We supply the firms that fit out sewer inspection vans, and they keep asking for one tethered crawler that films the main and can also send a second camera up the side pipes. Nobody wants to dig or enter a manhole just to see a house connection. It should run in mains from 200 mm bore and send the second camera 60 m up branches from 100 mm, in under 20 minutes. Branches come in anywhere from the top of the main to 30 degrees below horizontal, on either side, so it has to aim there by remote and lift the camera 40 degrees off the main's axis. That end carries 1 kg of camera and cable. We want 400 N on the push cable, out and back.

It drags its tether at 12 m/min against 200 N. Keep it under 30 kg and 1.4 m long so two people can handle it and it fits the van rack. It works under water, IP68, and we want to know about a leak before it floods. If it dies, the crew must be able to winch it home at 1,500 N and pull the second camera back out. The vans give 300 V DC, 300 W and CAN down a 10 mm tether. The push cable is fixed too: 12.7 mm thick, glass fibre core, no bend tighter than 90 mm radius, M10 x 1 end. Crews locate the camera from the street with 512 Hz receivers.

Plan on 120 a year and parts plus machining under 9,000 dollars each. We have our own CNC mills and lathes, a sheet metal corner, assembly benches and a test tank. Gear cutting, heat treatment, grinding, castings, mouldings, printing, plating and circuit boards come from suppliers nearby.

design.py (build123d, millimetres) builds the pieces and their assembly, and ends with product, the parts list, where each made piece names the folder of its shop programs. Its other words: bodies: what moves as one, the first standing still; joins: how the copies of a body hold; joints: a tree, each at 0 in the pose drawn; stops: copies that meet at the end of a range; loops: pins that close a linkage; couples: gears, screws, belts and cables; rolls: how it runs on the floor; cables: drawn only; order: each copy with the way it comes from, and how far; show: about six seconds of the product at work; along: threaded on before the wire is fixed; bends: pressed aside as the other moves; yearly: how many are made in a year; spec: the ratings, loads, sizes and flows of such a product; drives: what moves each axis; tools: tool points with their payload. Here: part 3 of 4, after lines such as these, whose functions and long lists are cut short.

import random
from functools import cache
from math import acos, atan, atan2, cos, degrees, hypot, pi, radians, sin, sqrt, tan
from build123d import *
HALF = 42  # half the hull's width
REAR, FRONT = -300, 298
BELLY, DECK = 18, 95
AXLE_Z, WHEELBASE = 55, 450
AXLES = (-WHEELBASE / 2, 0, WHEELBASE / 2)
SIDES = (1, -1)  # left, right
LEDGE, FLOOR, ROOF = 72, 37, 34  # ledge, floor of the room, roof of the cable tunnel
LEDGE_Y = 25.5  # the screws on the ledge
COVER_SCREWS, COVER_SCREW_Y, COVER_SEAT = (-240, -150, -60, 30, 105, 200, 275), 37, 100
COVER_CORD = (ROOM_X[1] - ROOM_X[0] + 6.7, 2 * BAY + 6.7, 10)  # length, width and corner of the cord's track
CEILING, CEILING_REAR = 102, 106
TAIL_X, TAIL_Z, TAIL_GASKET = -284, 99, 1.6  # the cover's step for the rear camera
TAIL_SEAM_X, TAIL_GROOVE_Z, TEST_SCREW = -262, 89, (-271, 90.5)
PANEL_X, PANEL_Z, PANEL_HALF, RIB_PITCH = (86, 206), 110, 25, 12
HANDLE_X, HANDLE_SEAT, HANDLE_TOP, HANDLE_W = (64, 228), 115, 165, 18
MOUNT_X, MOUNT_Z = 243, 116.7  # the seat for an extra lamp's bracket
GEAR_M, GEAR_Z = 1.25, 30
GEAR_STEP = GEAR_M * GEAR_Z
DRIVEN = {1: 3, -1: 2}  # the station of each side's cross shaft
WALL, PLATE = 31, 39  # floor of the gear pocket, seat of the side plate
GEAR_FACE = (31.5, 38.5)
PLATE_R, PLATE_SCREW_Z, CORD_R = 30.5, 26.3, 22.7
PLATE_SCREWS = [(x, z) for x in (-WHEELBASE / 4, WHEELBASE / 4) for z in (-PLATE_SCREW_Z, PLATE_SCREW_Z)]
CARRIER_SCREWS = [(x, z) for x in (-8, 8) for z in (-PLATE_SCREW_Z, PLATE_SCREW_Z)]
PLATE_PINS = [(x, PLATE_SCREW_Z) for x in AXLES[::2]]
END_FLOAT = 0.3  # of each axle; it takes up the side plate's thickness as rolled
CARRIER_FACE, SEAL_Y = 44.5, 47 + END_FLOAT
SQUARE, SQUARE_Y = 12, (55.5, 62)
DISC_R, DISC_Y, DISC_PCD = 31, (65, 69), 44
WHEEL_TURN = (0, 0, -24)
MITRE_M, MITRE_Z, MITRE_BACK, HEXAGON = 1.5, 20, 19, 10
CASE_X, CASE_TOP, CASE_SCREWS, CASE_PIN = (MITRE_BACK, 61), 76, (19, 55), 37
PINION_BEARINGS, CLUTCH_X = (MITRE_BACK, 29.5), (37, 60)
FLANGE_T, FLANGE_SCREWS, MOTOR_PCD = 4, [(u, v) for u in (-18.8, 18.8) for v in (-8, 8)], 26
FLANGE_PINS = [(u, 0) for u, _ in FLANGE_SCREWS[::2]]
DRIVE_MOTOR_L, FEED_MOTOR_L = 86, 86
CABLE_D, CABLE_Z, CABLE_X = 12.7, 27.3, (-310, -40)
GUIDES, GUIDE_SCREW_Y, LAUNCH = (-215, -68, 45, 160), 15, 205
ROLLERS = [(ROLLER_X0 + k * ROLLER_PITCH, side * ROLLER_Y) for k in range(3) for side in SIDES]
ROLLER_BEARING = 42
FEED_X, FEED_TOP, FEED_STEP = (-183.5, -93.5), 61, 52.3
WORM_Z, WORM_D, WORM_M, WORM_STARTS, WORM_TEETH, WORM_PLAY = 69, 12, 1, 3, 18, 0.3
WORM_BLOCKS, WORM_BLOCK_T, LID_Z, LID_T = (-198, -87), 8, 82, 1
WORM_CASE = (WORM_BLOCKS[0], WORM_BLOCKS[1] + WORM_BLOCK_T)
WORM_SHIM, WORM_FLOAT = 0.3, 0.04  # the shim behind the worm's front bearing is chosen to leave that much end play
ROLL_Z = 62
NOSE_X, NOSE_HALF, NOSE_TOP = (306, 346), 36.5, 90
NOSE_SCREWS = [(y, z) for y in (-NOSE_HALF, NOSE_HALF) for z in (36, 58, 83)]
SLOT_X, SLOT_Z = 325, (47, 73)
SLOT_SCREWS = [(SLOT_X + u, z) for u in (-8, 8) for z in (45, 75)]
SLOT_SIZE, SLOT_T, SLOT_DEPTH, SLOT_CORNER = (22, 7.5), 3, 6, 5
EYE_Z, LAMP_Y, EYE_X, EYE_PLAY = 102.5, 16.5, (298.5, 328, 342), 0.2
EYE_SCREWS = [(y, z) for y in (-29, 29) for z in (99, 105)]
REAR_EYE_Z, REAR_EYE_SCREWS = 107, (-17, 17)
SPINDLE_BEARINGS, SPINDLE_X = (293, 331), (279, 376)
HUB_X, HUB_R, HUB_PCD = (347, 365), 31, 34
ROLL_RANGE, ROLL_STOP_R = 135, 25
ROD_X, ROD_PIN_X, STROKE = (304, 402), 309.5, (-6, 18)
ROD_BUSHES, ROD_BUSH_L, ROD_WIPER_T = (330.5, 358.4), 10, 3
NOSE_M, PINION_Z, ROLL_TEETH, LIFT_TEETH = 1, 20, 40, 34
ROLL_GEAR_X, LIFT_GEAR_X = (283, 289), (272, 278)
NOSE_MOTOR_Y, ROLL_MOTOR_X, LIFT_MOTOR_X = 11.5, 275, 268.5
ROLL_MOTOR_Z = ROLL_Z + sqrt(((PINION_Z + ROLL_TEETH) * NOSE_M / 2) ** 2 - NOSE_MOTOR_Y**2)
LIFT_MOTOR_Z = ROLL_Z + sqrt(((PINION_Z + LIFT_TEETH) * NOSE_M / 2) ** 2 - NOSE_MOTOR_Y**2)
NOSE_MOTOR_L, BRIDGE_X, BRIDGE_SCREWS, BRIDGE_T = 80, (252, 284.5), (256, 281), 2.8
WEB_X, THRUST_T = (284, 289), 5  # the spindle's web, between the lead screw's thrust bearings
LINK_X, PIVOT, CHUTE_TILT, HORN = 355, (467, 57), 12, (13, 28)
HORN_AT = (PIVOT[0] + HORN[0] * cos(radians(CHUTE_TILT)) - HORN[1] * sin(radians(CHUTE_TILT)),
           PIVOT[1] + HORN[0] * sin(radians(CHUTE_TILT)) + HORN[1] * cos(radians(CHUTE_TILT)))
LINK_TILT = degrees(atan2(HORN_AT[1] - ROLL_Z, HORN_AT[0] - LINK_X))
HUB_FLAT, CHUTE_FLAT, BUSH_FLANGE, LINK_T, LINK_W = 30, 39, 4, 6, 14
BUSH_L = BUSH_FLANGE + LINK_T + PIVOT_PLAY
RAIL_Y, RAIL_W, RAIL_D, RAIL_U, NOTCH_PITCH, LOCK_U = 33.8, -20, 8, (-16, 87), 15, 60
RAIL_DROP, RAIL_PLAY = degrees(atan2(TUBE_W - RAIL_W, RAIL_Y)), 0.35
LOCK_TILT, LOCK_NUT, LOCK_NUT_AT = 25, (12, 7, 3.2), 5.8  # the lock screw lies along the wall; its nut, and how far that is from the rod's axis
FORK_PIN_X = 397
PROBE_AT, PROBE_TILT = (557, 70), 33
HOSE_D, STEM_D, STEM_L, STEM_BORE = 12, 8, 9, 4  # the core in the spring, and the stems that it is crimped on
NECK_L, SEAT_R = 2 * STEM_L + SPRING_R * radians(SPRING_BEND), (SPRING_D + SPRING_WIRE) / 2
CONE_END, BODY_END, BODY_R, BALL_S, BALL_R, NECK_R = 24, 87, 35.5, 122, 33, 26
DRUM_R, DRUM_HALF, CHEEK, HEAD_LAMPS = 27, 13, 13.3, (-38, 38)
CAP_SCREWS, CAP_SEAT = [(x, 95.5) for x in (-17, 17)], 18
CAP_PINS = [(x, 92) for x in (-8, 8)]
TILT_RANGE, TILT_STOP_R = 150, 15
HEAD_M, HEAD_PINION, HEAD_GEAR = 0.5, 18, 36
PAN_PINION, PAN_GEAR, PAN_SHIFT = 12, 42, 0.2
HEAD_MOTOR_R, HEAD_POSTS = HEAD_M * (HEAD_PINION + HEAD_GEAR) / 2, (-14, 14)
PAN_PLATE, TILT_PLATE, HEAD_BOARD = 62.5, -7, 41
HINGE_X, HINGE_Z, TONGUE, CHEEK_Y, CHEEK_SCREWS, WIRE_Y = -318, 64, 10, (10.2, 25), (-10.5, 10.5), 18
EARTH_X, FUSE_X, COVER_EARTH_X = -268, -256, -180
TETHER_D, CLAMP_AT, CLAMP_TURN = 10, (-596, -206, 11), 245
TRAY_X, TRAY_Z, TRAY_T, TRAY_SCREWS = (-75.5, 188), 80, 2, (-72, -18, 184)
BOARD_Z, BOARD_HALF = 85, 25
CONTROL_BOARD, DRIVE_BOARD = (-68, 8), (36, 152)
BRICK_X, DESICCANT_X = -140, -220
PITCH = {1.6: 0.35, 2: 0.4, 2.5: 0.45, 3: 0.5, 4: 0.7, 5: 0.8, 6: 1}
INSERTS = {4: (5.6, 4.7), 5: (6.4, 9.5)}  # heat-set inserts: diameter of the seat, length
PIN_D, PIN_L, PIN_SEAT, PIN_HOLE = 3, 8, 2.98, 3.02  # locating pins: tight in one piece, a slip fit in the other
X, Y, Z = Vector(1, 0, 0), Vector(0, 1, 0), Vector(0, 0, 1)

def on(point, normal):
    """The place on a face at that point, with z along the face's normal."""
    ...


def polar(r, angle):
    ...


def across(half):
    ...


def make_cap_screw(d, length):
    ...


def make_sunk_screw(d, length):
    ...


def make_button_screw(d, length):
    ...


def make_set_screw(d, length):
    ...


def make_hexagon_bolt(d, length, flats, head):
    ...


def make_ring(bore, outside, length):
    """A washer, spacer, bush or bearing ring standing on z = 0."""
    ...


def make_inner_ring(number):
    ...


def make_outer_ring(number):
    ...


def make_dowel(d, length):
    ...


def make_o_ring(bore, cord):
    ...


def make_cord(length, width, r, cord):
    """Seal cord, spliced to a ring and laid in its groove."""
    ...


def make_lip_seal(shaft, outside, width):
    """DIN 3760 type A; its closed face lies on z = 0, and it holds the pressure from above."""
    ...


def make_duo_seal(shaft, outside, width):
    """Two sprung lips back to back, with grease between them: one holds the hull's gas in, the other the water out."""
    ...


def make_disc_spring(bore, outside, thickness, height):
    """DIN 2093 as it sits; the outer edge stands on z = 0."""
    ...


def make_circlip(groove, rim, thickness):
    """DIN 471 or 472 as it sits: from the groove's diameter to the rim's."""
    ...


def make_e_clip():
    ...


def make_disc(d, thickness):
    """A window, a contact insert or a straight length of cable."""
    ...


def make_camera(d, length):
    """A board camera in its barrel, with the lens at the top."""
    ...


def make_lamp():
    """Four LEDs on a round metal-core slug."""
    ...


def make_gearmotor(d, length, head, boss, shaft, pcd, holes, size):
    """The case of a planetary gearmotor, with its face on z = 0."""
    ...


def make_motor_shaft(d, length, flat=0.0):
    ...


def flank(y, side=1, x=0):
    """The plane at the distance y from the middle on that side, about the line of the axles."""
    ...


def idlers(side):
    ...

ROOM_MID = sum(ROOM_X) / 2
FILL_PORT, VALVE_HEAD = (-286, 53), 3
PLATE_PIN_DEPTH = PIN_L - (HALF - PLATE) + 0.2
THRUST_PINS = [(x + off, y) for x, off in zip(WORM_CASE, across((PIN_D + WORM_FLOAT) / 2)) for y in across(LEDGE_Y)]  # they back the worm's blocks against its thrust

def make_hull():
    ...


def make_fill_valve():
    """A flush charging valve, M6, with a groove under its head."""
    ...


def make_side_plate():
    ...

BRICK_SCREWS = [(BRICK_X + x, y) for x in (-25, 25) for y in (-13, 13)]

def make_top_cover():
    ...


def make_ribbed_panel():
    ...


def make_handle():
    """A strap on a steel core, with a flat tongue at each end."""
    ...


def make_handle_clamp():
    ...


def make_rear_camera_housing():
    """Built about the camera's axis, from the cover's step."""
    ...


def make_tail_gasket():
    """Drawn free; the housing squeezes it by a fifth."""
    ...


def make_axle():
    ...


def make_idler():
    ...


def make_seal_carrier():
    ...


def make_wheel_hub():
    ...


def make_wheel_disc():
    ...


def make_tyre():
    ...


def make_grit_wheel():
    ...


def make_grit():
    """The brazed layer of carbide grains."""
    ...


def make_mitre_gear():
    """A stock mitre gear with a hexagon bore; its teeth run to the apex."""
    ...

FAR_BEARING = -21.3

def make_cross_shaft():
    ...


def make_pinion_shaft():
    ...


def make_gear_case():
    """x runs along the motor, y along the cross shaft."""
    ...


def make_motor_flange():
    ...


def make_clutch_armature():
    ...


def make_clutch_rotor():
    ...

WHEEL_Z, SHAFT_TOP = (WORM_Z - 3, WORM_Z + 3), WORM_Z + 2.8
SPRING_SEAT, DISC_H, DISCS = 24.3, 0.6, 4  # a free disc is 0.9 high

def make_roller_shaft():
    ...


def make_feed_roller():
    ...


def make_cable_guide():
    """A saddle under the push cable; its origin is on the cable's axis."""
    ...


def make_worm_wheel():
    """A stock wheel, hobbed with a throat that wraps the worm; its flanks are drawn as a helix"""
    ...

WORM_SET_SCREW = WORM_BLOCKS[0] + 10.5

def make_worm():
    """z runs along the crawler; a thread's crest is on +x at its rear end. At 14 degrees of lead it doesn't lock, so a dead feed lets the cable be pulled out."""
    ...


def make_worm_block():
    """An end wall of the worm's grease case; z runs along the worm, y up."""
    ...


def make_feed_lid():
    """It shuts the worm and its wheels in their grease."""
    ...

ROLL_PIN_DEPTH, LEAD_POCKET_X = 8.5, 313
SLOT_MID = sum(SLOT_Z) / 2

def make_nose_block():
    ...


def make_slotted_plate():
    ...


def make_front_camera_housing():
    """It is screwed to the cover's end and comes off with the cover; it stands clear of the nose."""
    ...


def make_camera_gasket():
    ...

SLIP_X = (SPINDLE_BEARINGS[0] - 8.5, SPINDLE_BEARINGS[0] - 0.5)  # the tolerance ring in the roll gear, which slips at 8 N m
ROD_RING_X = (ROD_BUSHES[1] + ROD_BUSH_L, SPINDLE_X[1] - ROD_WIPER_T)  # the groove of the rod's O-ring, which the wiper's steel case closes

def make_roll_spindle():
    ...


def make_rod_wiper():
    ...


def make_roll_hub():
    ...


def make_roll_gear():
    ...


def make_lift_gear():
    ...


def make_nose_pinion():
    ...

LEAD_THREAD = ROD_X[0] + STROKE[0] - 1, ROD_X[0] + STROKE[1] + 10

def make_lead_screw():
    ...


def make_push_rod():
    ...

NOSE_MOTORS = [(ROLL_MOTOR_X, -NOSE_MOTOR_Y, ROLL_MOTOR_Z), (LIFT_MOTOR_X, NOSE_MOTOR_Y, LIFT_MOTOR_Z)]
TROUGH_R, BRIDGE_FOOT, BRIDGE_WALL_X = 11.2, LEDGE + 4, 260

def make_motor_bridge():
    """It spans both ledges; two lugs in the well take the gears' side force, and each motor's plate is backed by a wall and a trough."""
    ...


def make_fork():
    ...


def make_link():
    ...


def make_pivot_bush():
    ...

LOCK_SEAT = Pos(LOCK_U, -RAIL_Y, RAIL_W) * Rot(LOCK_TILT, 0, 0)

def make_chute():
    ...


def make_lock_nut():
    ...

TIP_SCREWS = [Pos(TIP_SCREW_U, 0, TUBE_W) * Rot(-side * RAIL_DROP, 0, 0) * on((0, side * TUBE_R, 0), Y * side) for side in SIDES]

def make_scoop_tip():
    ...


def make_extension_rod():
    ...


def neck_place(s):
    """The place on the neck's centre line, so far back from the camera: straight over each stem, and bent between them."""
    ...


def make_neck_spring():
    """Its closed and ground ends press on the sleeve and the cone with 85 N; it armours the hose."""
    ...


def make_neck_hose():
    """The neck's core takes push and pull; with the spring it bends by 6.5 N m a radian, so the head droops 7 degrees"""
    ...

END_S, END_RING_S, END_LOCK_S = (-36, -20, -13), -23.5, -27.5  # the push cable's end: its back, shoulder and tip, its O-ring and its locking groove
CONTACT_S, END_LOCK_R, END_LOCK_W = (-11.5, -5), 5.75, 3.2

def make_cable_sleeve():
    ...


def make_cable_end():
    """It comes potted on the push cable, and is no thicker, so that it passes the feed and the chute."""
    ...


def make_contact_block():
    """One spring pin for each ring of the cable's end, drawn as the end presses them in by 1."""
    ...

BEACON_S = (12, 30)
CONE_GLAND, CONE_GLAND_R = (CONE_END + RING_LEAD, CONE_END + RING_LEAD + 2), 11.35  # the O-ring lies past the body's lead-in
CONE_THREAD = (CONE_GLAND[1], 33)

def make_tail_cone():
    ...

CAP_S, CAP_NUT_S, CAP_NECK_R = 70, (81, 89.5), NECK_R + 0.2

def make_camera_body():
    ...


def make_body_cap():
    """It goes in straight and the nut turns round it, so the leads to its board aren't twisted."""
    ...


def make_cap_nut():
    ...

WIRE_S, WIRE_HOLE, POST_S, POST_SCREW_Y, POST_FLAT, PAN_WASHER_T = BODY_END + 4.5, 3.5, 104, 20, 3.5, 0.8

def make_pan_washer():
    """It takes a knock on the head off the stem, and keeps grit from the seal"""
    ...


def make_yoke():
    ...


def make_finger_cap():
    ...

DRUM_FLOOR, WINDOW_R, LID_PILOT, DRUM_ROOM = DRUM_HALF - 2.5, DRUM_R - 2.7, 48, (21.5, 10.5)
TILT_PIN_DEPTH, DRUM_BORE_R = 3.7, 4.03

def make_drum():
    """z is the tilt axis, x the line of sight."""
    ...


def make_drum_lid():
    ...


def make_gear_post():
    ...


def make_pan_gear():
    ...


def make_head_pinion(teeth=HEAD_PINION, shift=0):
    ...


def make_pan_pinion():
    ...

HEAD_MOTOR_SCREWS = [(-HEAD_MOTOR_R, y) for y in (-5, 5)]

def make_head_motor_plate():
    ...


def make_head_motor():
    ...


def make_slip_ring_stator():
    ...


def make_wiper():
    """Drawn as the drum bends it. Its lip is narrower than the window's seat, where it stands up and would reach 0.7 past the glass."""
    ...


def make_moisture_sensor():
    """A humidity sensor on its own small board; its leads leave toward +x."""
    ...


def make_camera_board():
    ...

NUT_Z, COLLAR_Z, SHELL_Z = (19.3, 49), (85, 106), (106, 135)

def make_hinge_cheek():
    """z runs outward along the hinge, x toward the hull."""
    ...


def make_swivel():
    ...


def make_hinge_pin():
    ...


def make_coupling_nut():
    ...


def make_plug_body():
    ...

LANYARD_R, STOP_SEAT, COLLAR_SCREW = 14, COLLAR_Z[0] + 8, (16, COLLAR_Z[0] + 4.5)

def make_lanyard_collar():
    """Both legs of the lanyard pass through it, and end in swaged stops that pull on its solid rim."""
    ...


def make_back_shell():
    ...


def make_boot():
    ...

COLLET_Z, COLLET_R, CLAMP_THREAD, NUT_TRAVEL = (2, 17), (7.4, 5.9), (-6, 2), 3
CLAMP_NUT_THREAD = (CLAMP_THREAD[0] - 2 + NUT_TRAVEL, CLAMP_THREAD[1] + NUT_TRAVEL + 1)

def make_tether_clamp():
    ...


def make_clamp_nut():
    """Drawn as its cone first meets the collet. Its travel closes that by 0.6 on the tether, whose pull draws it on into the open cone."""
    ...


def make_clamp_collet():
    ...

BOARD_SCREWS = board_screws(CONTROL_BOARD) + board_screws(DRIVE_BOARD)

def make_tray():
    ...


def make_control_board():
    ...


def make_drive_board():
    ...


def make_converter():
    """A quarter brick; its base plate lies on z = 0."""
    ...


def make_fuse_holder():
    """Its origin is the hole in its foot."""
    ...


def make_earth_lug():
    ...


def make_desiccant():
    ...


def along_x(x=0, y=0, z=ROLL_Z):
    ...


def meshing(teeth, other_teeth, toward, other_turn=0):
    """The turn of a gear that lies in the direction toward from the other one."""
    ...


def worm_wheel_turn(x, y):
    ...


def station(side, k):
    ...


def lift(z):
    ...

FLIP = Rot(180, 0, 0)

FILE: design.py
HUBS = [flank(0, side, x).location for side in SIDES for x in AXLES]
WHEELS = [hub * Rot(0, 0, -turn if k > 2 else turn) for k, (hub, turn) in enumerate(zip(HUBS, WHEEL_TURN * 2))]
TYRES, GRITS = [WHEELS[k] for k in (1, 2, 4, 5)], [WHEELS[k] for k in (0, 3)]
IDLERS = [station(side, k) for side in SIDES for k in idlers(side)]
CASES = [Pos(GEAR_STEP * DRIVEN[side], 0, AXLE_Z) * Rot(0, 0, 90 - 90 * side) for side in SIDES]
CROSS_TURN = [180 / GEAR_Z * (DRIVEN[side] % 2) for side in SIDES]
CROSSES = [case * Rot(-90, 0, 0) * Rot(0, 0, turn) for case, turn in zip(CASES, CROSS_TURN)]
MOTORS = [case * along_x(z=0) for case in CASES]
PINIONS = [motor * Rot(0, 0, 180 / MITRE_Z - turn) for motor, turn in zip(MOTORS, CROSS_TURN)]
WORM = along_x(z=WORM_Z)
FACES = [*[motor * lift(CASE_X[1] + FLANGE_T) * FLIP for motor in MOTORS], WORM * lift(WORM_BLOCKS[0] - FLANGE_T)]  # of the three 32 mm motors
SPINDLES = [Pos(x, y) * Rot(0, 0, worm_wheel_turn(x, y)) for x, y in ROLLERS]
ROLL = along_x()
ROLL_FACE, LIFT_FACE = [along_x(*face) for face in NOSE_MOTORS]
ROLL_PINION = ROLL_FACE * Rot(0, 0, meshing(PINION_Z, ROLL_TEETH, degrees(atan2(ROLL_MOTOR_Z - ROLL_Z, -NOSE_MOTOR_Y))) % (360 / PINION_Z) + 90)
LIFT_PINION = LIFT_FACE * Rot(0, 0, meshing(PINION_Z, LIFT_TEETH, degrees(atan2(LIFT_MOTOR_Z - ROLL_Z, NOSE_MOTOR_Y))) % (360 / PINION_Z) + 90)
NOSE_PINIONS = [ROLL_PINION * lift(ROLL_GEAR_X[1] - ROLL_MOTOR_X) * FLIP, LIFT_PINION * lift(LIFT_GEAR_X[0] - LIFT_MOTOR_X - 0.2)]
CHUTE = Pos(PIVOT[0], 0, PIVOT[1]) * Rot(0, -CHUTE_TILT, 0)
LINKS = [Pos(LINK_X, side * (HUB_FLAT + BUSH_FLANGE), ROLL_Z) * Rot(0, -LINK_TILT, 0) * Rot(90 - 90 * side, 0, 0) for side in SIDES]
PIVOTS = [on((x, side * y, z), Y * side) for x, y, z in ((LINK_X, HUB_FLAT, ROLL_Z), (PIVOT[0], CHUTE_FLAT, PIVOT[1]), (HORN_AT[0], CHUTE_FLAT, HORN_AT[1])) for side in SIDES]
RAILS = [CHUTE * along_x(0, side * RAIL_Y, RAIL_W) * Rot(0, 0, -side * RAIL_DROP) for side in SIDES]
LOCK = CHUTE * LOCK_SEAT * on((0, 0, -11), -Z)
PROBE = Pos(PROBE_AT[0], 0, PROBE_AT[1]) * Rot(0, -PROBE_TILT, 0) * along_x(z=0)
SLEEVE = PROBE * neck_place(NECK_L)
DRUM = PROBE * Plane((0, 0, BALL_S), Z, -Y).location
PLATES = [PROBE * lift(PAN_PLATE), DRUM * lift(TILT_PLATE + 1.5) * FLIP]
HEAD_FACES = [plate * Pos(-HEAD_MOTOR_R, 0) for plate in PLATES]
HEAD_SHAFTS = [face * Rot(0, 0, meshing(*teeth, 180)) for face, teeth in zip(HEAD_FACES, ((PAN_PINION, PAN_GEAR), (HEAD_PINION, HEAD_GEAR)))]
SIGHTS = [DRUM * Rot(0, 0, a) * on((WINDOW_R, 0, 0), X) for a in (0, *HEAD_LAMPS)]
EYES = [along_x(EYE_X[2] - 2.5, y, EYE_Z) for y in (0, *across(LAMP_Y))]
VALVE = on((FILL_PORT[0], VALVE_HEAD - HALF, FILL_PORT[1]), -Y)
REAR_EYE = on((TAIL_X - 7, 0, REAR_EYE_Z), -X)
SLOTS = [Plane((SLOT_X, side * NOSE_HALF, SLOT_MID), X, Y * side).location for side in SIDES]
TETHER = Plane((HINGE_X, 0, HINGE_Z), -Y, -X).location
CHEEKS = [Plane((HINGE_X, 0, HINGE_Z), X, Y * side).location for side in SIDES]
HINGE_PIN = Plane((HINGE_X, 0, HINGE_Z), -X, Y).location
CLAMP = Pos(*CLAMP_AT) * Rot(0, 0, CLAMP_TURN) * along_x(z=0)
EARTHS = [*[Pos(EARTH_X, side * LEDGE_Y, LEDGE) * Rot(0, 0, side * 8) for side in SIDES], Pos(COVER_EARTH_X, 0, CEILING_REAR) * Rot(0, 0, 90) * FLIP]


def ring_of(count, r, start=0):
    return [Pos(*polar(r, start + 360 * k / count)) for k in range(count)]


if __name__ == "__main__":
    idler, carrier, wheel_hub, disc, tyre, grit_wheel, grit = make_idler(), make_seal_carrier(), make_wheel_hub(), make_wheel_disc(), make_tyre(), make_grit_wheel(), make_grit()
    side_plate, handle_clamp, cross_shaft, pinion_shaft, gear_case = make_side_plate(), make_handle_clamp(), make_cross_shaft(), make_pinion_shaft(), make_gear_case()
    flange, armature, rotor, worm_block = make_motor_flange(), make_clutch_armature(), make_clutch_rotor(), make_worm_block()
    roller_shaft, roller, worm_wheel, slotted_plate = make_roller_shaft(), make_feed_roller(), make_worm_wheel(), make_slotted_plate()
    nose_pinion, link, pivot_bush, rail, cheek = make_nose_pinion(), make_link(), make_pivot_bush(), make_extension_rod(), make_hinge_cheek()
    head_plate, head_motor, cable_guide, earth_lug = make_head_motor_plate(), make_head_motor(), make_cable_guide(), make_earth_lug()
    axle_bearings = [hub * lift(y) for y in (WALL - 7, PLATE + END_FLOAT) for hub in HUBS]
    drive_bearings = [*[cross * lift(WALL - 6) for cross in CROSSES], *[motor * lift(PINION_BEARINGS[1]) for motor in MOTORS]]
    small_bearings = [*[spindle * lift(FEED_TOP - 5) for spindle in SPINDLES], *[cross * lift(FAR_BEARING) for cross in CROSSES]]
    worm_bearings = [WORM * lift(x) for x in WORM_BLOCKS]  # face to face: the rear one thrusts on the motor's flange, the front one on its block
    thin_bearings = [PROBE * lift(71), PROBE * lift(77.5)]
    thrust_bearings = [ROLL * lift(WEB_X[0]) * FLIP, ROLL * lift(WEB_X[1])]
    roll_bearings = [ROLL * lift(x) for x in SPINDLE_BEARINGS]
    ledge_heads = [*[case * Pos(x, y, CASE_TOP - AXLE_Z) for case in CASES for x in CASE_SCREWS for y in across(LEDGE_Y)],
                   *[Pos(x, y, BRIDGE_FOOT) for x in BRIDGE_SCREWS for y in across(LEDGE_Y)]]
    disc_springs = [spindle * lift(SPRING_SEAT - DISC_H * (k + 1 - k % 2)) * Rot(180 * (k % 2), 0, 0) for k in range(DISCS) for spindle in SPINDLES]
    locating_pins = [*[flank(PLATE - PLATE_PIN_DEPTH, side).location * Pos(x, z) for side in SIDES for x, z in PLATE_PINS], *[face * Pos(x, y) for face in FACES for x, y in FLANGE_PINS],
                     *[case * Pos(CASE_PIN, LEDGE_Y, LEDGE - AXLE_Z - PIN_L / 2) for case in CASES], *[PROBE * on((x, CHEEK - 4.5, s), Y) for x, s in CAP_PINS],
                     *[Pos(x, y, LEDGE - PIN_L / 2) for x, y in THRUST_PINS]]
    assembly = Compound(children=[
        Pos() * make_hull(),  # Hull-1
        Pos() * make_top_cover(),  # Top cover-1
        Pos(ROOM_MID, 0, DECK - 0.775) * make_cord(*COVER_CORD, 2),  # Cover cord-1
        *[Pos(x, side * COVER_SCREW_Y, COVER_SEAT) * make_cap_screw(4, 10) for side in SIDES for x in COVER_SCREWS],  # Cover screw
        Pos(sum(PANEL_X) / 2, 0, PANEL_Z - 2.5) * make_ribbed_panel(),  # Ribbed panel-1
        Pos(sum(HANDLE_X) / 2, 0, HANDLE_SEAT) * make_handle(),  # Handle-1
        *[Pos(x, 0, HANDLE_SEAT) * handle_clamp for x in HANDLE_X],  # Handle clamp
        *[Pos(x, 0, HANDLE_SEAT + 5.5) * make_sunk_screw(5, 12) for x in HANDLE_X],  # Handle screw
        VALVE * make_fill_valve(),  # Fill valve-1
        VALVE * lift(0.375) * make_o_ring(6, 1),  # Valve ring-1
        on((TEST_SCREW[0], -HALF, TEST_SCREW[1]), -Y) * make_button_screw(3, 5),  # Test screw-1
        Pos(MOUNT_X, 0, MOUNT_Z) * make_cap_screw(4, 6),  # Mount screw-1
        *[place * make_dowel(PIN_D, PIN_L) for place in locating_pins],  # Locating pin
        Pos(TAIL_X, 0, REAR_EYE_Z) * make_rear_camera_housing(),  # Rear camera housing-1
        REAR_EYE * make_camera(7.9, 7),  # Rear camera-1
        REAR_EYE * make_disc(9.9, 1.5),  # Rear window-1
        along_x(TAIL_X - TAIL_GASKET / 2 - 1, 0, REAR_EYE_Z) * make_tail_gasket(),  # Tail gasket-1
        *[on((TAIL_X - 6, y, REAR_EYE_Z - 2), -X) * make_cap_screw(3, 10) for y in REAR_EYE_SCREWS],  # Rear camera screw
        *[flank(PLATE, side).location * side_plate for side in SIDES],  # Side plate
        *[flank(PLATE - 0.575, side).location * make_cord(WHEELBASE + 2 * CORD_R, 2 * CORD_R, CORD_R, 1.5) for side in SIDES],  # Side cord
        *[flank(HALF, side).location * Pos(x, z) * make_sunk_screw(3, 8) for side in SIDES for x, z in PLATE_SCREWS],  # Plate screw
        *[wheel * make_axle() for wheel in WHEELS],  # Axle
        *[place * make_inner_ring(6902) for place in axle_bearings],  # Axle bearing inner
        *[place * make_outer_ring(6902) for place in axle_bearings],  # Axle bearing outer
        *[hub * carrier for hub in HUBS],  # Seal carrier
        *[hub * lift(SEAL_Y) * make_duo_seal(15, 26, 7) for hub in HUBS],  # Axle seal
        *[hub * lift(HALF + 0.575) * make_o_ring(36, 1.5) for hub in HUBS],  # Carrier ring
        *[hub * Pos(x, z, CARRIER_FACE) * make_sunk_screw(3, 10) for hub in HUBS for x, z in CARRIER_SCREWS],  # Carrier screw
        *[place * idler for place in IDLERS],  # Idler
        *[place * lift(WALL + 1) * make_ring(6.03, 8, 6) for place in IDLERS],  # Idler bush
        *[place * lift(WALL - 6.2) * make_dowel(6, 14) for place in IDLERS],  # Idler pin
        *[wheel * wheel_hub for wheel in TYRES],  # Wheel hub
        *[wheel * tyre for wheel in TYRES],  # Tyre
        *[wheel * disc for wheel in TYRES],  # Wheel disc
        *[wheel * hole * lift(DISC_Y[1]) * make_sunk_screw(3, 10) for wheel in TYRES for hole in ring_of(5, DISC_PCD / 2)],  # Disc screw
        *[wheel * grit_wheel for wheel in GRITS],  # Grit wheel
        *[wheel * grit for wheel in GRITS],  # Carbide grit
        *[wheel * lift(SQUARE_Y[1]) * make_ring(6.4, 18, 1.6) for wheel in WHEELS],  # Wheel washer
        *[wheel * lift(SQUARE_Y[1] + 1.6) * make_button_screw(6, 12) for wheel in WHEELS],  # Wheel screw
        *[case * gear_case for case in CASES],  # Gear case
        *[cross * cross_shaft for cross in CROSSES],  # Cross shaft
        *[place * make_mitre_gear() for place in CROSSES + PINIONS],  # Mitre gear
        *[cross * lift(11.05) * Rot(0, 0, 180 - turn) * make_e_clip() for cross, turn in zip(CROSSES, CROSS_TURN)],  # Mitre clip
        *[cross * lift(GEAR_FACE[1]) * make_disc(24, 0.4) for cross in CROSSES],  # Thrust pad
        *[pinion * pinion_shaft for pinion in PINIONS],  # Pinion shaft
        *[pinion * lift(12) * FLIP * make_ring(4.3, 12, 1) for pinion in PINIONS],  # Mitre washer
        *[pinion * lift(11) * FLIP * make_button_screw(4, 8) for pinion in PINIONS],  # Mitre screw
        *[place * make_inner_ring(6901) for place in drive_bearings],  # Drive bearing inner
        *[place * make_outer_ring(6901) for place in drive_bearings],  # Drive bearing outer
        *[motor * lift(PINION_BEARINGS[0]) * make_inner_ring(6001) for motor in MOTORS],  # Pinion bearing inner
        *[motor * lift(PINION_BEARINGS[0]) * make_outer_ring(6001) for motor in MOTORS],  # Pinion bearing outer
        *[motor * lift(PINION_BEARINGS[1] - 2.5) * make_ring(12.1, 15, 2.5) for motor in MOTORS],  # Bearing spacer
        *[place * make_inner_ring(688) for place in small_bearings],  # Small bearing inner
        *[place * make_outer_ring(688) for place in small_bearings],  # Small bearing outer
        *[pinion * armature for pinion in PINIONS],  # Clutch armature
        *[pinion * rotor for pinion in PINIONS],  # Clutch rotor
        *[motor * lift(CLUTCH_X[1] - 10.5) * make_ring(14.1, 31.96, 10.5) for motor in MOTORS],  # Clutch coil
        *[case * Pos(CLUTCH_X[1] - 5, 0, 15.98 + 5) * make_set_screw(3, 5) for case in CASES],  # Coil screw
        *[case * Pos(CLUTCH_X[1] - 5, 7, 15.5) * make_ring(2, 4.1, 6) for case in CASES],  # Lead grommet
        *[face * make_gearmotor(32, DRIVE_MOTOR_L, 48, 16, 8, MOTOR_PCD, 4, 3) for face in FACES[:2]],  # Drive motor

        *[pinion * lift(CASE_X[1] + FLANGE_T) * FLIP * make_motor_shaft(8, 18, 1) for pinion in PINIONS],  # Drive motor shaft
        *[face * flange for face in FACES],  # Motor flange
        *[face * hole * lift(FLANGE_T) * make_sunk_screw(3, 8) for face in FACES for hole in ring_of(4, MOTOR_PCD / 2, 45)],  # Motor screw
        *[face * Pos(x, y) * FLIP * make_cap_screw(3, 10) for face in FACES for x, y in FLANGE_SCREWS],  # Flange screw
        *[place * make_cap_screw(3, 10) for place in ledge_heads],  # Ledge screw
        FACES[2] * make_gearmotor(32, FEED_MOTOR_L, 36, 16, 6, MOTOR_PCD, 4, 3),  # Feed motor-1
        FACES[2] * make_motor_shaft(6, 18, 0.5),  # Feed motor shaft-1
        WORM * make_worm(),  # Worm-1
        WORM * on((2.5 + 4, 0, WORM_SET_SCREW), X) * make_set_screw(4, 4),  # Worm screw-1
        *[WORM * lift(x) * worm_block for x in WORM_BLOCKS],  # Worm block
        Pos(sum(WORM_CASE) / 2, 0, LID_Z) * make_feed_lid(),  # Feed lid-1
        *[Pos(x + WORM_BLOCK_T / 2, y, LID_Z + LID_T) * make_cap_screw(3, 16) for x in WORM_BLOCKS for y in across(LEDGE_Y)],  # Block screw
        *[place * make_inner_ring(71801) for place in worm_bearings],  # Worm bearing inner
        *[place * make_outer_ring(71801) for place in worm_bearings],  # Worm bearing outer
        worm_bearings[1] * lift(5) * make_ring(18, 20.9, WORM_SHIM),  # Worm shim-1
        *[place * make_inner_ring(6801) for place in thin_bearings],  # Thin bearing inner
        *[place * make_outer_ring(6801) for place in thin_bearings],  # Thin bearing outer
        *[spindle * roller_shaft for spindle in SPINDLES],  # Roller shaft
        *[spindle * roller for spindle in SPINDLES],  # Feed roller
        *[spindle * worm_wheel for spindle in SPINDLES],  # Worm wheel
        *[spindle * lift(ROLLER_BEARING) * make_inner_ring(6900) for spindle in SPINDLES],  # Roller bearing inner
        *[spindle * lift(ROLLER_BEARING) * make_outer_ring(6900) for spindle in SPINDLES],  # Roller bearing outer
        *[spindle * lift(ROOF + 0.4) * make_duo_seal(12, 22, 7) for spindle in SPINDLES],  # Roller seal
        *[place * make_disc_spring(8.2, 16, 0.4, DISC_H) for place in disc_springs],  # Disc spring
        *[spindle * lift(SPRING_SEAT - DISCS * DISC_H) * FLIP * make_ring(4.3, 12, 1) for spindle in SPINDLES],  # Roller washer
        *[spindle * lift(SPRING_SEAT - DISCS * DISC_H - 1) * FLIP * make_hexagon_bolt(4, 25, 7, 2.8) for spindle in SPINDLES],  # Roller bolt
        *[place * make_ring(3.2, 9, 0.8) for place in [*[spindle * lift(WHEEL_Z[1]) for spindle in SPINDLES], ROLL * lift(LIFT_GEAR_X[0]) * FLIP]],  # Gear washer
        *[place * lift(0.8) * make_cap_screw(3, 6) for place in [*[spindle * lift(WHEEL_Z[1]) for spindle in SPINDLES], ROLL * lift(LIFT_GEAR_X[0]) * FLIP]],  # Gear screw
        *[Pos(x, 0, CABLE_Z) * cable_guide for x in GUIDES],  # Cable guide
        *[on((x, y, BELLY), -Z) * make_sunk_screw(3, 14) for x in GUIDES for y in across(GUIDE_SCREW_Y)],  # Guide screw
        along_x(CABLE_X[0], 0, CABLE_Z) * make_disc(CABLE_D, CABLE_X[1] - CABLE_X[0]),  # Push cable-1
        Pos() * make_nose_block(),  # Nose block-1
        along_x(FRONT + 0.575) * make_o_ring(47, 1.5),  # Nose ring-1
        *[along_x(REAR - 0.575, side * WIRE_Y, HINGE_Z) * make_o_ring(8, 1.5) for side in SIDES],  # Wire ring
        along_x(NOSE_X[1] - ROLL_PIN_DEPTH, ROLL_STOP_R) * make_dowel(4, 12),  # Roll stop pin-1
        *[along_x(NOSE_X[0], y, z) * make_cap_screw(4, 16) for y, z in NOSE_SCREWS],  # Nose screw
        *[slot * slotted_plate for slot in SLOTS],  # Slotted plate
        *[slot * Pos(x - SLOT_X, z - SLOT_MID, SLOT_T) * make_sunk_screw(3, 8) for slot in SLOTS for x, z in SLOT_SCREWS],  # Slot screw
        along_x(FRONT - 0.05, 0, EYE_Z) * make_camera_gasket(),  # Camera gasket-1
        Pos() * make_front_camera_housing(),  # Front camera housing-1
        EYES[0] * make_camera(13.9, 22),  # Front camera-1
        EYES[0] * make_disc(15.9, 2),  # Front window-1
        *[place * make_lamp() for place in EYES[1:] + SIGHTS[1:]],  # Lamp
        *[place * make_disc(11.9, 1.5) for place in EYES[1:] + SIGHTS[1:]],  # Lamp window
        *[along_x(EYE_X[1], y, z) * make_cap_screw(3, 35) for y, z in EYE_SCREWS],  # Camera screw
        ROLL * make_roll_spindle(),  # Roll spindle-1
        *[place * make_inner_ring(6805) for place in roll_bearings],  # Roll bearing inner
        *[place * make_outer_ring(6805) for place in roll_bearings],  # Roll bearing outer
        ROLL * lift(NOSE_X[1] - 7.5) * make_duo_seal(28, 40, 7),  # Roll seal-1
        ROLL * make_roll_hub(),  # Roll hub-1
        *[ROLL * hole * lift(HUB_X[1] + 2.5) * make_cap_screw(3, 10) for hole in ring_of(4, HUB_PCD / 2, 45)],  # Cone screw
        ROLL * lift(SPINDLE_BEARINGS[0] - 0.5) * make_ring(25.1, 28.6, 0.5),  # Roll shim-1
        ROLL * lift(SLIP_X[0]) * make_ring(25, 27, SLIP_X[1] - SLIP_X[0]),  # Tolerance ring-1
        ROLL * make_roll_gear(),  # Roll gear-1
        ROLL * lift(ROLL_GEAR_X[0] - 1.2) * make_circlip(23.9, 29.9, 1.2),  # Spindle clip-1
        *[place * lift(THRUST_T - 1.6) * make_ring(8, 15.8, 1.6) for place in thrust_bearings],  # Thrust bearing inner
        *[place * make_ring(8.2, 16, THRUST_T - 1.6) for place in thrust_bearings],  # Thrust bearing outer
        *[ROLL * lift(x) * make_ring(16.03, 18, ROD_BUSH_L) for x in ROD_BUSHES],  # Rod bush
        ROLL * lift(sum(ROD_RING_X) / 2) * make_o_ring(15.5, 3.5),  # Rod seal-1
        ROLL * lift(ROD_RING_X[1]) * make_rod_wiper(),  # Rod wiper-1
        ROLL * make_push_rod(),  # Push rod-1
        *[on((ROD_PIN_X, side * 4, ROLL_Z), Y * side) * make_dowel(4, 8) for side in SIDES],  # Guide pin
        ROLL * make_lead_screw(),  # Lead screw-1
        ROLL * make_lift_gear(),  # Lift gear-1
        Pos() * make_motor_bridge(),  # Motor bridge-1
        ROLL_FACE * make_gearmotor(22, NOSE_MOTOR_L, 40, 10, 6, 17, 3, 2),  # Roll motor-1
        ROLL_PINION * make_motor_shaft(6, 14, 0.5),  # Roll motor shaft-1
        LIFT_FACE * make_gearmotor(22, NOSE_MOTOR_L, 32, 10, 6, 17, 3, 2),  # Lift motor-1
        LIFT_PINION * make_motor_shaft(6, 14, 0.5),  # Lift motor shaft-1
        *[face * hole * lift(BRIDGE_T) * make_sunk_screw(2, 6) for face in (ROLL_FACE, LIFT_FACE) for hole in ring_of(3, 8.5, 90)],  # Bracket screw
        *[place * nose_pinion for place in NOSE_PINIONS],  # Nose pinion
        *[place * on((2.5 + 4, 0, 8.6), X) * make_set_screw(3, 4) for place in NOSE_PINIONS],  # Hub screw
        Pos() * make_fork(),  # Fork-1
        Pos(FORK_PIN_X, 0, ROLL_Z - 12) * make_dowel(5, 24),  # Fork pin-1
        *[place * link for place in LINKS],  # Link
        *[place * pivot_bush for place in PIVOTS],  # Pivot bush
        *[place * lift(BUSH_L) * make_button_screw(5, 20) for place in PIVOTS],  # Pivot screw
        CHUTE * make_chute(),  # Chute-1
        *[place * FLIP * make_ring(5, *INSERTS[5]) for place in PIVOTS[2:]],  # Pivot insert
        *[PROBE * on((side * 8, POST_SCREW_Y, BALL_S), X * side) * make_ring(4, *INSERTS[4]) for side in SIDES],  # Small insert
        CHUTE * LOCK_SEAT * lift(-LOCK_NUT_AT - LOCK_NUT[2]) * make_lock_nut(),  # Lock nut-1
        CHUTE * make_scoop_tip(),  # Scoop tip-1
        *[place * rail for place in RAILS],  # Extension rod
        *[CHUTE * place * make_sunk_screw(3, 8) for place in TIP_SCREWS],  # Tip screw
        LOCK * make_set_screw(4, 8),  # Lock screw-1
        SLEEVE * make_cable_sleeve(),  # Cable sleeve-1
        SLEEVE * make_cable_end(),  # Cable end-1
        SLEEVE * lift(END_RING_S) * make_o_ring(10, 1.5),  # Cable end ring-1
        SLEEVE * make_contact_block(),  # Contact block-1
        SLEEVE * on((END_LOCK_R + 3, 0, END_LOCK_S), X) * make_set_screw(3, 3),  # Sleeve screw-1
        *[place * make_ring(2.1, STEM_BORE - 0.04, 8) for place in (SLEEVE * lift(CONTACT_S[1]), PROBE * lift(2))],  # Lead potting
        *[PROBE * on((0, y, s), Y) * make_ring(1.3, WIRE_HOLE - 0.04, 6) for y, s in ((7, WIRE_S), (14, BALL_S))],  # Wire potting
        PROBE * lift(sum(CONE_GLAND) / 2) * make_o_ring(20, 1.5),  # Cone ring-1
        PROBE * lift(BODY_END) * make_pan_washer(),  # Pan washer-1
        DRUM * lift(TILT_PLATE - 0.2) * make_ring(6, 8.2, 2),  # Drum grommet-1
        DRUM * Pos(2, 7, TILT_PLATE + 1.5) * make_moisture_sensor(),  # Moisture sensor-1
        PROBE * make_neck_spring(),  # Neck spring-1
        PROBE * make_neck_hose(),  # Neck hose-1
        *[place * make_ring(HOSE_D, HOSE_D + 1, STEM_L) for place in (PROBE * lift(-STEM_L), SLEEVE)],  # Neck ferrule
        PROBE * make_tail_cone(),  # Tail cone-1
        PROBE * lift(BEACON_S[0]) * make_ring(4, 12, BEACON_S[1] - BEACON_S[0]),  # Beacon coil-1
        PROBE * make_camera_body(),  # Camera body-1
        PROBE * make_body_cap(),  # Body cap-1
        PROBE * make_cap_nut(),  # Cap nut-1
        PROBE * lift(74) * make_o_ring(53.4, 1.5),  # Cap ring-1
        PROBE * lift(BODY_END - 4) * make_lip_seal(14, 22, 3.5),  # Pan seal-1
        PROBE * make_yoke(),  # Yoke-1
        PROBE * make_pan_gear(),  # Pan gear-1
        *[place * head_plate for place in PLATES],  # Head motor plate
        *[place * head_motor for place in HEAD_FACES],  # Head motor
        *[place * make_motor_shaft(3, 6.2) for place in HEAD_SHAFTS[:1]],  # Pan motor shaft
        *[place * make_motor_shaft(3, 4.5) for place in HEAD_SHAFTS[1:]],  # Tilt motor shaft
        HEAD_SHAFTS[0] * lift(3.7) * make_pan_pinion(),  # Pan pinion-1
        HEAD_SHAFTS[1] * lift(2) * make_head_pinion(),  # Head pinion-1
        *[place * Pos(x, y, 1.5) * make_sunk_screw(1.6, 4) for place in PLATES for x, y in HEAD_MOTOR_SCREWS],  # Head motor screw
        PROBE * make_slip_ring_stator(),  # Slip ring stator-1
        PROBE * lift(PAN_PLATE - 7.9) * make_ring(3, 5.96, 16),  # Slip ring rotor-1
        *[PROBE * Pos(0, y, PAN_PLATE + 1.5) * make_ring(2.2, 4, 6) for y in HEAD_POSTS],  # Plate spacer
        *[PROBE * Pos(0, y, PAN_PLATE - 20) * make_ring(2.2, 4, 20) for y in HEAD_POSTS],  # Head board spacer
        PROBE * lift(PAN_PLATE - 21.6) * make_camera_board(),  # Camera board-1
        *[PROBE * Pos(0, y, PAN_PLATE - 21.6) * FLIP * make_cap_screw(2, 35) for y in HEAD_POSTS],  # Stack screw
        DRUM * make_drum(),  # Drum-1
        DRUM * make_drum_lid(),  # Drum lid-1
        DRUM * on((TILT_STOP_R, 0, TILT_PIN_DEPTH - DRUM_HALF), -Z) * make_dowel(PIN_D, 6),  # Tilt stop pin-1
        DRUM * lift(CHEEK) * make_ring(8.03, 10, 6),  # Tilt bush-1
        DRUM * make_gear_post(),  # Gear post-1
        DRUM * lift(-14.3) * make_o_ring(6.3, 1),  # Post ring-1
        *[DRUM * Pos(0, y, TILT_PLATE + 1.5) * make_cap_screw(2, 4) for y in HEAD_POSTS],  # Drum screw
        SIGHTS[0] * make_camera(11.9, 13),  # Lateral camera-1
        SIGHTS[0] * make_disc(13.9, 1.5),  # Lateral window-1
        PROBE * make_finger_cap(),  # Finger cap-1
        *[PROBE * on((x, CAP_SEAT, s), Y) * make_ring(4.3, 9, 0.8) for x, s in CAP_SCREWS],  # Finger washer
        *[PROBE * on((x, CAP_SEAT + 0.8, s), Y) * make_cap_screw(4, 16) for x, s in CAP_SCREWS],  # Finger screw
        *[PROBE * on((side * (POST_FLAT + 25), POST_SCREW_Y, BALL_S), X * side) * make_set_screw(4, 25) for side in SIDES],  # Post screw
        PROBE * Pos(20.8, 0, POST_S) * make_wiper(),  # Wiper-1
        *[place * cheek for place in CHEEKS],  # Hinge cheek
        *[place * on((-1, y, WIRE_Y), -X) * make_cap_screw(3, 25) for place in CHEEKS for y in CHEEK_SCREWS],  # Cheek screw
        TETHER * make_swivel(),  # Swivel-1
        HINGE_PIN * make_hinge_pin(),  # Hinge pin-1
        *[HINGE_PIN * lift(z) * make_o_ring(9.35, 1.5) for z in across(13.3)],  # Pin ring
        *[HINGE_PIN * lift(z) * make_o_ring(12, 1.5) for z in across(TONGUE - 1)],  # Tongue ring
        TETHER * lift(13) * make_disc(11.95, 8),  # Socket insert-1
        TETHER * lift(21.2) * make_disc(11.95, 8),  # Plug insert-1
        TETHER * make_plug_body(),  # Plug body-1
        TETHER * lift(26) * make_o_ring(15.35, 1.5),  # Plug ring-1
        TETHER * make_coupling_nut(),  # Coupling nut-1
        TETHER * make_lanyard_collar(),  # Lanyard collar-1
        TETHER * on((COLLAR_SCREW[0], 0, COLLAR_SCREW[1]), X) * make_set_screw(3, 8),  # Collar screw-1
        *[TETHER * Pos(0, y, STOP_SEAT - 6) * make_ring(3, 6, 6) for y in across(LANYARD_R)],  # Lanyard stop
        TETHER * lift(SHELL_Z[0] + 9.75) * make_ring(TETHER_D, 14.8, 3.5),  # Tether gland-1
        TETHER * make_back_shell(),  # Back shell-1
        TETHER * make_boot(),  # Boot-1
        CLAMP * make_tether_clamp(),  # Tether clamp-1
        CLAMP * make_clamp_collet(),  # Clamp collet-1
        CLAMP * make_clamp_nut(),  # Clamp nut-1
        TETHER * lift(3.5) * make_ring(6.6, 8.1, 6),  # Swivel grommet-1
        *[along_x(HINGE_X + 6.2, side * WIRE_Y, HINGE_Z) * make_ring(5, 6.1, 23.5) for side in SIDES],  # Wire sleeve
        lift(TRAY_Z) * make_tray(),  # Tray-1
        *[Pos(x, y, LEDGE) * make_ring(3.2, 5, TRAY_Z - LEDGE) for x in TRAY_SCREWS for y in across(LEDGE_Y)],  # Tray spacer
        *[Pos(x, y, TRAY_Z + TRAY_T) * make_button_screw(3, 16) for x in TRAY_SCREWS for y in across(LEDGE_Y)],  # Tray screw
        Pos(sum(CONTROL_BOARD) / 2, 0, BOARD_Z) * make_control_board(),  # Control board-1
        Pos(sum(DRIVE_BOARD) / 2, 0, BOARD_Z) * make_drive_board(),  # Drive board-1
        *[Pos(x, y, TRAY_Z) * make_ring(2.5, 4.2, BOARD_Z - TRAY_Z) for x, y in BOARD_SCREWS],  # Board standoff
        *[Pos(x, y, BOARD_Z + 1.6) * make_cap_screw(2.5, 6) for x, y in BOARD_SCREWS],  # Board screw
        Pos(BRICK_X, 0, CEILING_REAR) * FLIP * make_converter(),  # Converter-1
        *[Pos(x, y, CEILING_REAR - 8) * FLIP * make_cap_screw(3, 12) for x, y in BRICK_SCREWS],  # Converter screw
        *[place * earth_lug for place in EARTHS],  # Earth lug
        *[place * lift(0.7) * make_cap_screw(3, 6) for place in EARTHS],  # Earth screw
        Pos(FUSE_X, LEDGE_Y, LEDGE) * make_fuse_holder(),  # Fuse holder-1
        Pos(FUSE_X, LEDGE_Y, LEDGE + 2) * make_cap_screw(3, 8),  # Fuse screw-1
        Pos(DESICCANT_X, 0, CEILING_REAR + 5.5 - 10) * make_desiccant(),  # Desiccant-1
    ])


# ---------------------------------------------------------------- the product

def copies(name, *numbers):
    """Name-1 to Name-n for one number n; from the first to the second for two."""
    first, last = numbers if len(numbers) == 2 else (1, numbers[0])
    return [f"{name}-{k}" for k in range(first, last + 1)]


def one(*names):
    return [f"{name}-1" for name in names]


def bearing(name, *numbers):
    return [f"{name} bearing {ring}-{k}" for k in numbers for ring in ("inner", "outer")]


def at(place, *point):
    return [round(v, 3) for v in (place * Pos(*(point or (0, 0, 0)))).position]


def way(place, *direction):
    return [round(b - a, 5) for a, b in zip(place.position, (place * Pos(*(direction or (0, 0, 1)))).position)]


def made(name, material, finish, **more):
    return {name: {"folder": name.lower().replace(" ", "_"), "material": material, "finish": finish, **more}}


def bought(name, what, finish=None, material=None, grams=None, **more):
    return {name: {"bought": what, **{k: v for k, v in (("finish", finish), ("material", material), ("grams", grams)) if v}, **more}}


def screw(name, what):
    return bought(name, what, "stainless steel", "stainless steel 304")


def rubber(name, what, grams):
    return bought(name, what, "black rubber", "rubber NBR", grams)


def thread(male, d, pitch, start, end, x=0, y=0):
    return {"male": male, "d": d, "pitch": pitch, "from": [x, y, start], "to": [x, y, end]}


def face_threads(pcd, count, size):
    return [thread(False, size, PITCH[size], 0, -2 * size, *polar(pcd / 2, (45 if count == 4 else 90) + 360 * k / count)) for k in range(count)]


def hinge(name, on_body, place, axis=None, **more):
    return {"name": name, "type": "hinge", "on": on_body, "moves": name, "at": at(place), "axis": axis or way(place), **more}


def put(names, direction, travel, **more):
    return {"put": names, "from": list(direction), "travel": travel, **more}


def poured(name):
    return {"put": [name], "in_place": "poured"}


def group(name, first, *steps):
    return {"group": name, "steps": [{"put": first}, *steps]}


def cable(d, finish, *points):
    return {"d": d, "finish": finish, "through": [[body, list(point), list(direction)] for body, point, direction in points]}


def wire(d, *points):
    return cable(d, "black rubber", *[p if len(p) == 3 else ("hull", *p) for p in points])


STAINLESS, ALUMINIUM, GEAR_STEEL, BRONZE = "stainless steel 304", "aluminium 6061-T6", "alloy steel 42CrMo4", "phosphor bronze"
BRIGHT, BLACK = "stainless steel", "#1e1e20 anodised aluminium"
NAMES = {1: "left", -1: "right"}
DRIVE_MOTOR = "brushless planetary gear motor 32 mm, 36 V 60 W, 166:1, 42 rpm, 8 N m, Hall encoder"
FEED_MOTOR = "brushless planetary gear motor 32 mm, 36 V 80 W, 21:1, 385 rpm, 1.35 N m, Hall encoder"
ROLL_MOTOR = "planetary gear motor 22 mm, 36 V 6 W, 1014:1, 8 rpm, 2.7 N m, encoder"
LIFT_MOTOR = "planetary gear motor 22 mm, 36 V 15 W, 62:1, 150 rpm, 0.56 N m, encoder"
HEAD_MOTOR = "flat spur gear motor 15 x 14 mm, 5 V 0.4 W, 12 rpm, 0.05 N m, slip clutch at 0.08 N m, 3.3 V encoder"
CLUTCH = "electromagnetic tooth clutch 32 x 23, 36 V 5 W, 12 N m, open without current"
SLIP_RING = "capsule slip ring 10 x 16, 12 ways, 1 A"
LOCKED = "Wheel Disc Mitre Coil Motor Flange Ledge Hub Roller Gear Cone Bracket Pivot Tip Lock Post Cheek Handle Guide Worm Block Sleeve Finger Collar".split()  # screws that turn, or that a drive shakes

PIECES = {
    **made("Hull", STAINLESS, BRIGHT), **made("Top cover", ALUMINIUM, "aluminium"), **made("Side plate", STAINLESS, BRIGHT),
    **made("Ribbed panel", ALUMINIUM, "#3c4044 anodised aluminium"), **made("Handle clamp", STAINLESS, BRIGHT),
    **made("Rear camera housing", ALUMINIUM, "aluminium"), **made("Front camera housing", ALUMINIUM, "aluminium"),
    **made("Axle", "stainless steel 420", BRIGHT),
    **made("Seal carrier", STAINLESS, BRIGHT), **made("Idler", GEAR_STEEL, "steel"), **made("Cross shaft", GEAR_STEEL, "steel"), **made("Pinion shaft", GEAR_STEEL, "steel"),

    **made("Wheel hub", STAINLESS, BRIGHT), **made("Wheel disc", STAINLESS, BRIGHT), **made("Tyre", "rubber NR", "black rubber"), **made("Grit wheel", STAINLESS, "#8a8078 steel"),
    **made("Gear case", ALUMINIUM, "aluminium"), **made("Motor flange", ALUMINIUM, "aluminium"), **made("Worm block", ALUMINIUM, "aluminium"),
    **made("Worm", GEAR_STEEL, "steel"), **made("Feed lid", "aluminium 5052-H32", "aluminium"), **made("Roller shaft", "stainless steel 420", BRIGHT), **made("Feed roller", "stainless steel 420", BRIGHT),
    **made("Cable guide", "acetal (POM)", "black plastic"), **made("Nose block", STAINLESS, BRIGHT), **made("Slotted plate", STAINLESS, BRIGHT), **made("Camera gasket", "rubber NBR", "black rubber"),
    **made("Roll spindle", STAINLESS, BRIGHT), **made("Roll hub", ALUMINIUM, BLACK), **made("Roll gear", GEAR_STEEL, "steel"), **made("Lift gear", GEAR_STEEL, "steel"),
    **made("Nose pinion", GEAR_STEEL, "steel"), **made("Lead screw", BRONZE, "bronze", threads=[thread(True, 6, 1, *LEAD_THREAD)]),
    **made("Push rod", STAINLESS, BRIGHT, threads=[thread(False, 6, 1, ROD_X[0], ROD_X[0] + 36)]),
    **made("Motor bridge", ALUMINIUM, "aluminium"), **made("Tail gasket", "rubber NBR", "black rubber"),
    **made("Fork", ALUMINIUM, BLACK), **made("Link", STAINLESS, BRIGHT), **made("Pivot bush", BRONZE, "bronze"),
    **made("Chute", "PA12", "black plastic"), **made("Scoop tip", "PA12", "black plastic"), **made("Extension rod", "stainless steel 420", BRIGHT),
    **made("Cable sleeve", STAINLESS, BRIGHT, threads=[thread(False, 10, 1, END_S[1], END_S[2] + 1)]), **made("Pan washer", "acetal (POM)", "black plastic"),
    **made("Tail cone", STAINLESS, BRIGHT, threads=[thread(True, 22, 1, *CONE_THREAD)]),
    **made("Camera body", "acetal (POM)", "black plastic", threads=[thread(False, 22, 1, *CONE_THREAD), thread(False, 58, 1, 80, BODY_END)]),
    **made("Body cap", ALUMINIUM, BLACK),
    **made("Yoke", ALUMINIUM, BLACK), **made("Drum", ALUMINIUM, BLACK), **made("Drum lid", ALUMINIUM, BLACK), **made("Finger cap", "PA12", "black plastic"),
    **made("Gear post", STAINLESS, BRIGHT), **made("Pan gear", STAINLESS, BRIGHT), **made("Head pinion", "brass C360", "brass"),
    **made("Head motor plate", "aluminium 5052-H32", "aluminium"),
    **made("Hinge cheek", STAINLESS, BRIGHT), **made("Hinge pin", BRONZE, "bronze"), **made("Swivel", STAINLESS, BRIGHT, threads=[thread(True, 28, 1.5, 22, 33)]),
    **made("Coupling nut", ALUMINIUM, "aluminium", threads=[thread(False, 28, 1.5, NUT_Z[0], 33.5)]),
    **made("Plug body", STAINLESS, BRIGHT, threads=[thread(True, 16, 1, SHELL_Z[0] + 2, SHELL_Z[0] + 10)]),
    **made("Back shell", STAINLESS, BRIGHT, threads=[thread(False, 16, 1, SHELL_Z[0], SHELL_Z[0] + 10.5)]),
    **made("Lanyard collar", ALUMINIUM, BLACK), **made("Tray", "aluminium 5052-H32", "aluminium"),
    **made("Tether clamp", STAINLESS, BRIGHT, threads=[thread(True, 18, 1, *CLAMP_THREAD)]), **made("Clamp nut", STAINLESS, BRIGHT, threads=[thread(False, 18, 1, *CLAMP_NUT_THREAD)]),
    **made("Control board", "FR4", "green"), **made("Drive board", "FR4", "green"), **made("Camera board", "FR4", "green"),
    **made("Cap nut", STAINLESS, BRIGHT, threads=[thread(True, 58, 1, CAP_NUT_S[0], BODY_END)]), **made("Pan pinion", "brass C360", "brass"),
    **bought("Handle", "strap handle, vinyl on a steel core, 164 centres", "#3a3c40 plastic", "PVC", 40),
    **bought("Carbide grit", "tungsten carbide grit, 16 mesh, in its braze", "#9a968c steel", "steel", 70),
    **bought("Push cable", "push cable 12.7, 4 mm glass fibre rod and six wires in a hard TPU jacket, least bend radius 90; the length that lies in the feed", "#f07828 plastic", "TPU", 60),
    **bought("Cable end", "the push cable's potted end with six ring contacts, M10 x 1", BRIGHT, STAINLESS, 12, threads=[thread(True, 10, 1, *END_S[1:])]),
    **bought("Contact block", "contact block 9 x 8 with six gold-plated spring pins and solder cups, 2 A", "black plastic", "PBT-GF30", 0.8),
    **bought("Neck hose", "braided polyamide hose 12 x 8, cut to length", "black plastic", "PA12", 5),
    **bought("Neck ferrule", "crimp ferrule 13 x 9 for a 12 mm hose", BRIGHT, STAINLESS, 1.4), **bought("Lanyard stop", "swaged stop sleeve for 3 mm wire rope", BRIGHT, STAINLESS, 1),
    **bought("Worm wheel", "throated worm wheel module 1, 18 teeth, for three starts, square bore 6", "bronze", BRONZE, 14),
    **bought("Disc spring", "stainless disc spring DIN 2093 C, 16 x 8.2 x 0.4, free height 0.9", BRIGHT, "stainless spring steel 301", 0.47, flexible=True),
    **bought("Tolerance ring", "corrugated tolerance ring 25 x 27 x 8, slips at 8 N m", BRIGHT, "stainless spring steel 301", 1.3),
    **bought("Lock nut", "sliding nut M4, 12 x 7 x 3.2", BRIGHT, STAINLESS, 1.8, threads=[thread(False, 4, PITCH[4], 0, LOCK_NUT[2])]),
    **bought("Rod wiper", "steel-cased rod wiper 16 x 22 x 3", "black rubber", STAINLESS, 1.8),
    **bought("Lead potting", "epoxy potting resin", "black plastic", "resin", 0.2), **bought("Wire potting", "epoxy potting resin, thin", "black plastic", "resin", 0.06),
    **bought("Clamp collet", "slit and serrated clamping cone for a 10 mm cable", "black plastic", "PA6", 0.7),
    **bought("Fill valve", "flush gas charging valve M6", BRIGHT, STAINLESS, 3, threads=[thread(True, 6, 1, 0, -7)]),
    **bought("Fuse holder", "covered fuse holder with a 5 x 20 ceramic fuse, T 2 A, 400 V DC, and a shrouded two-way plug on its output", "black plastic", "PBT-GF30", 6),
    **{f"Thrust bearing {ring}": {"bought": "thrust ball bearing F8-16M, 8 x 16 x 5", "finish": "steel", "material": "bearing steel 100Cr6", "grams": 2} for ring in ("inner", "outer")},
    **{f"Worm bearing {ring}": {"bought": "angular contact ball bearing 71801 AC, 12 x 21 x 5, 25 degrees", "finish": "steel", "material": "bearing steel 100Cr6", "grams": 3} for ring in ("inner", "outer")},
    **bought("Worm shim", "shim ring 18 x 21 x 0.3, from a set of 0.1 to 0.5 in steps of 0.05", "steel", "steel", 0.2),
    **bought("Boot", "bend relief boot for a 10 mm cable", "#9a9c9e rubber", "TPE", 12),
    **bought("Neck spring", "stainless compression spring 2.8 x 18.8, free length 80, closed and ground", BRIGHT, "stainless spring steel 301", 33),
    **bought("Mitre gear", "mitre gear module 1.5, 20 teeth, hardened, hexagon bore 10", "steel", "steel", 21),
    **bought("Drive motor", DRIVE_MOTOR, "steel", "steel", 400, threads=face_threads(MOTOR_PCD, 4, 3)), **bought("Drive motor shaft", DRIVE_MOTOR, "steel", "steel", 10),
    **bought("Feed motor", FEED_MOTOR, "steel", "steel", 360, threads=face_threads(MOTOR_PCD, 4, 3)), **bought("Feed motor shaft", FEED_MOTOR, "steel", "steel", 6),
    **bought("Roll motor", ROLL_MOTOR, "steel", "steel", 150, threads=face_threads(17, 3, 2)), **bought("Roll motor shaft", ROLL_MOTOR, "steel", "steel", 5),
    **bought("Lift motor", LIFT_MOTOR, "steel", "steel", 145, threads=face_threads(17, 3, 2)), **bought("Lift motor shaft", LIFT_MOTOR, "steel", "steel", 5),
    **bought("Head motor", HEAD_MOTOR, "steel", "steel", 8, threads=[thread(False, 1.6, 0.35, 0, -3.5, 0, y) for _, y in HEAD_MOTOR_SCREWS]),
    **bought("Pan motor shaft", HEAD_MOTOR, "steel", "steel", 0.4), **bought("Tilt motor shaft", HEAD_MOTOR, "steel", "steel", 0.4),
    **bought("Clutch coil", CLUTCH, "zinc steel", "steel", 48), **bought("Clutch rotor", CLUTCH, "steel", "steel", 27), **bought("Clutch armature", CLUTCH, "steel", "steel", 40),
    **bought("Slip ring stator", SLIP_RING, "black plastic", "PC", 2), **bought("Slip ring rotor", SLIP_RING, "brass", "brass", 1),
    **bought("Converter", "isolated DC converter brick, 300 V in, 36 V 300 W out", "black plastic", "aluminium", 70),
    **{name: {"bought": f"knurled heat-set insert M{d} x {INSERTS[d][1]}", "finish": "brass", "material": "brass", "grams": grams, "threads": [thread(False, d, PITCH[d], 0, INSERTS[d][1])]}
       for name, d, grams in (("Pivot insert", 5, 1.2), ("Small insert", 4, 0.5))},
    **bought("Earth lug", "serrated ring terminal M3 for 1 mm2", "brass", "brass", 0.4),
    **bought("Desiccant", "silica gel in a paper sachet 40 x 24 x 10", "white plastic", "paper", 8),
    **bought("Front camera", "HD board camera 14 x 22, 12 V 1.5 W", "black plastic", "aluminium", 9), **bought("Rear camera", "board camera 8 x 7 with LEDs, 12 V 0.5 W", "black plastic", "aluminium", 2),
    **bought("Moisture sensor", "humidity sensor on a 4 x 4 board, 3.3 V, analogue output", "green", "FR4", 0.1),
    **bought("Lateral camera", "board camera 12 x 13, 12 V 0.8 W", "black plastic", "aluminium", 4), **bought("Lamp", "LED lamp module 10 mm, 12 V 1.5 W", "#f2dc7a plastic", "aluminium", 1),
    **bought("Beacon coil", "sonde coil on a ferrite tube 12 x 18, 512 Hz, 12 V 0.5 W", "copper", "copper", 10),
    **{name: {"bought": f"sapphire window {size}", "finish": "clear", "material": "glass", "grams": 1} for name, size in (("Front window", "16 x 2"), ("Rear window", "10 x 1.5"), ("Lateral window", "14 x 1.5"), ("Lamp window", "12 x 1.5"))},
    **bought("Socket insert", "sealed and keyed connector insert, 7 sockets, 400 V 5 A, the leading earth contact sprung against the shell", "black plastic", "PBT-GF30", 3), **bought("Plug insert", "sealed and keyed connector insert, 7 pins, 400 V 5 A, the leading earth contact sprung against the shell", "black plastic", "PBT-GF30", 3),
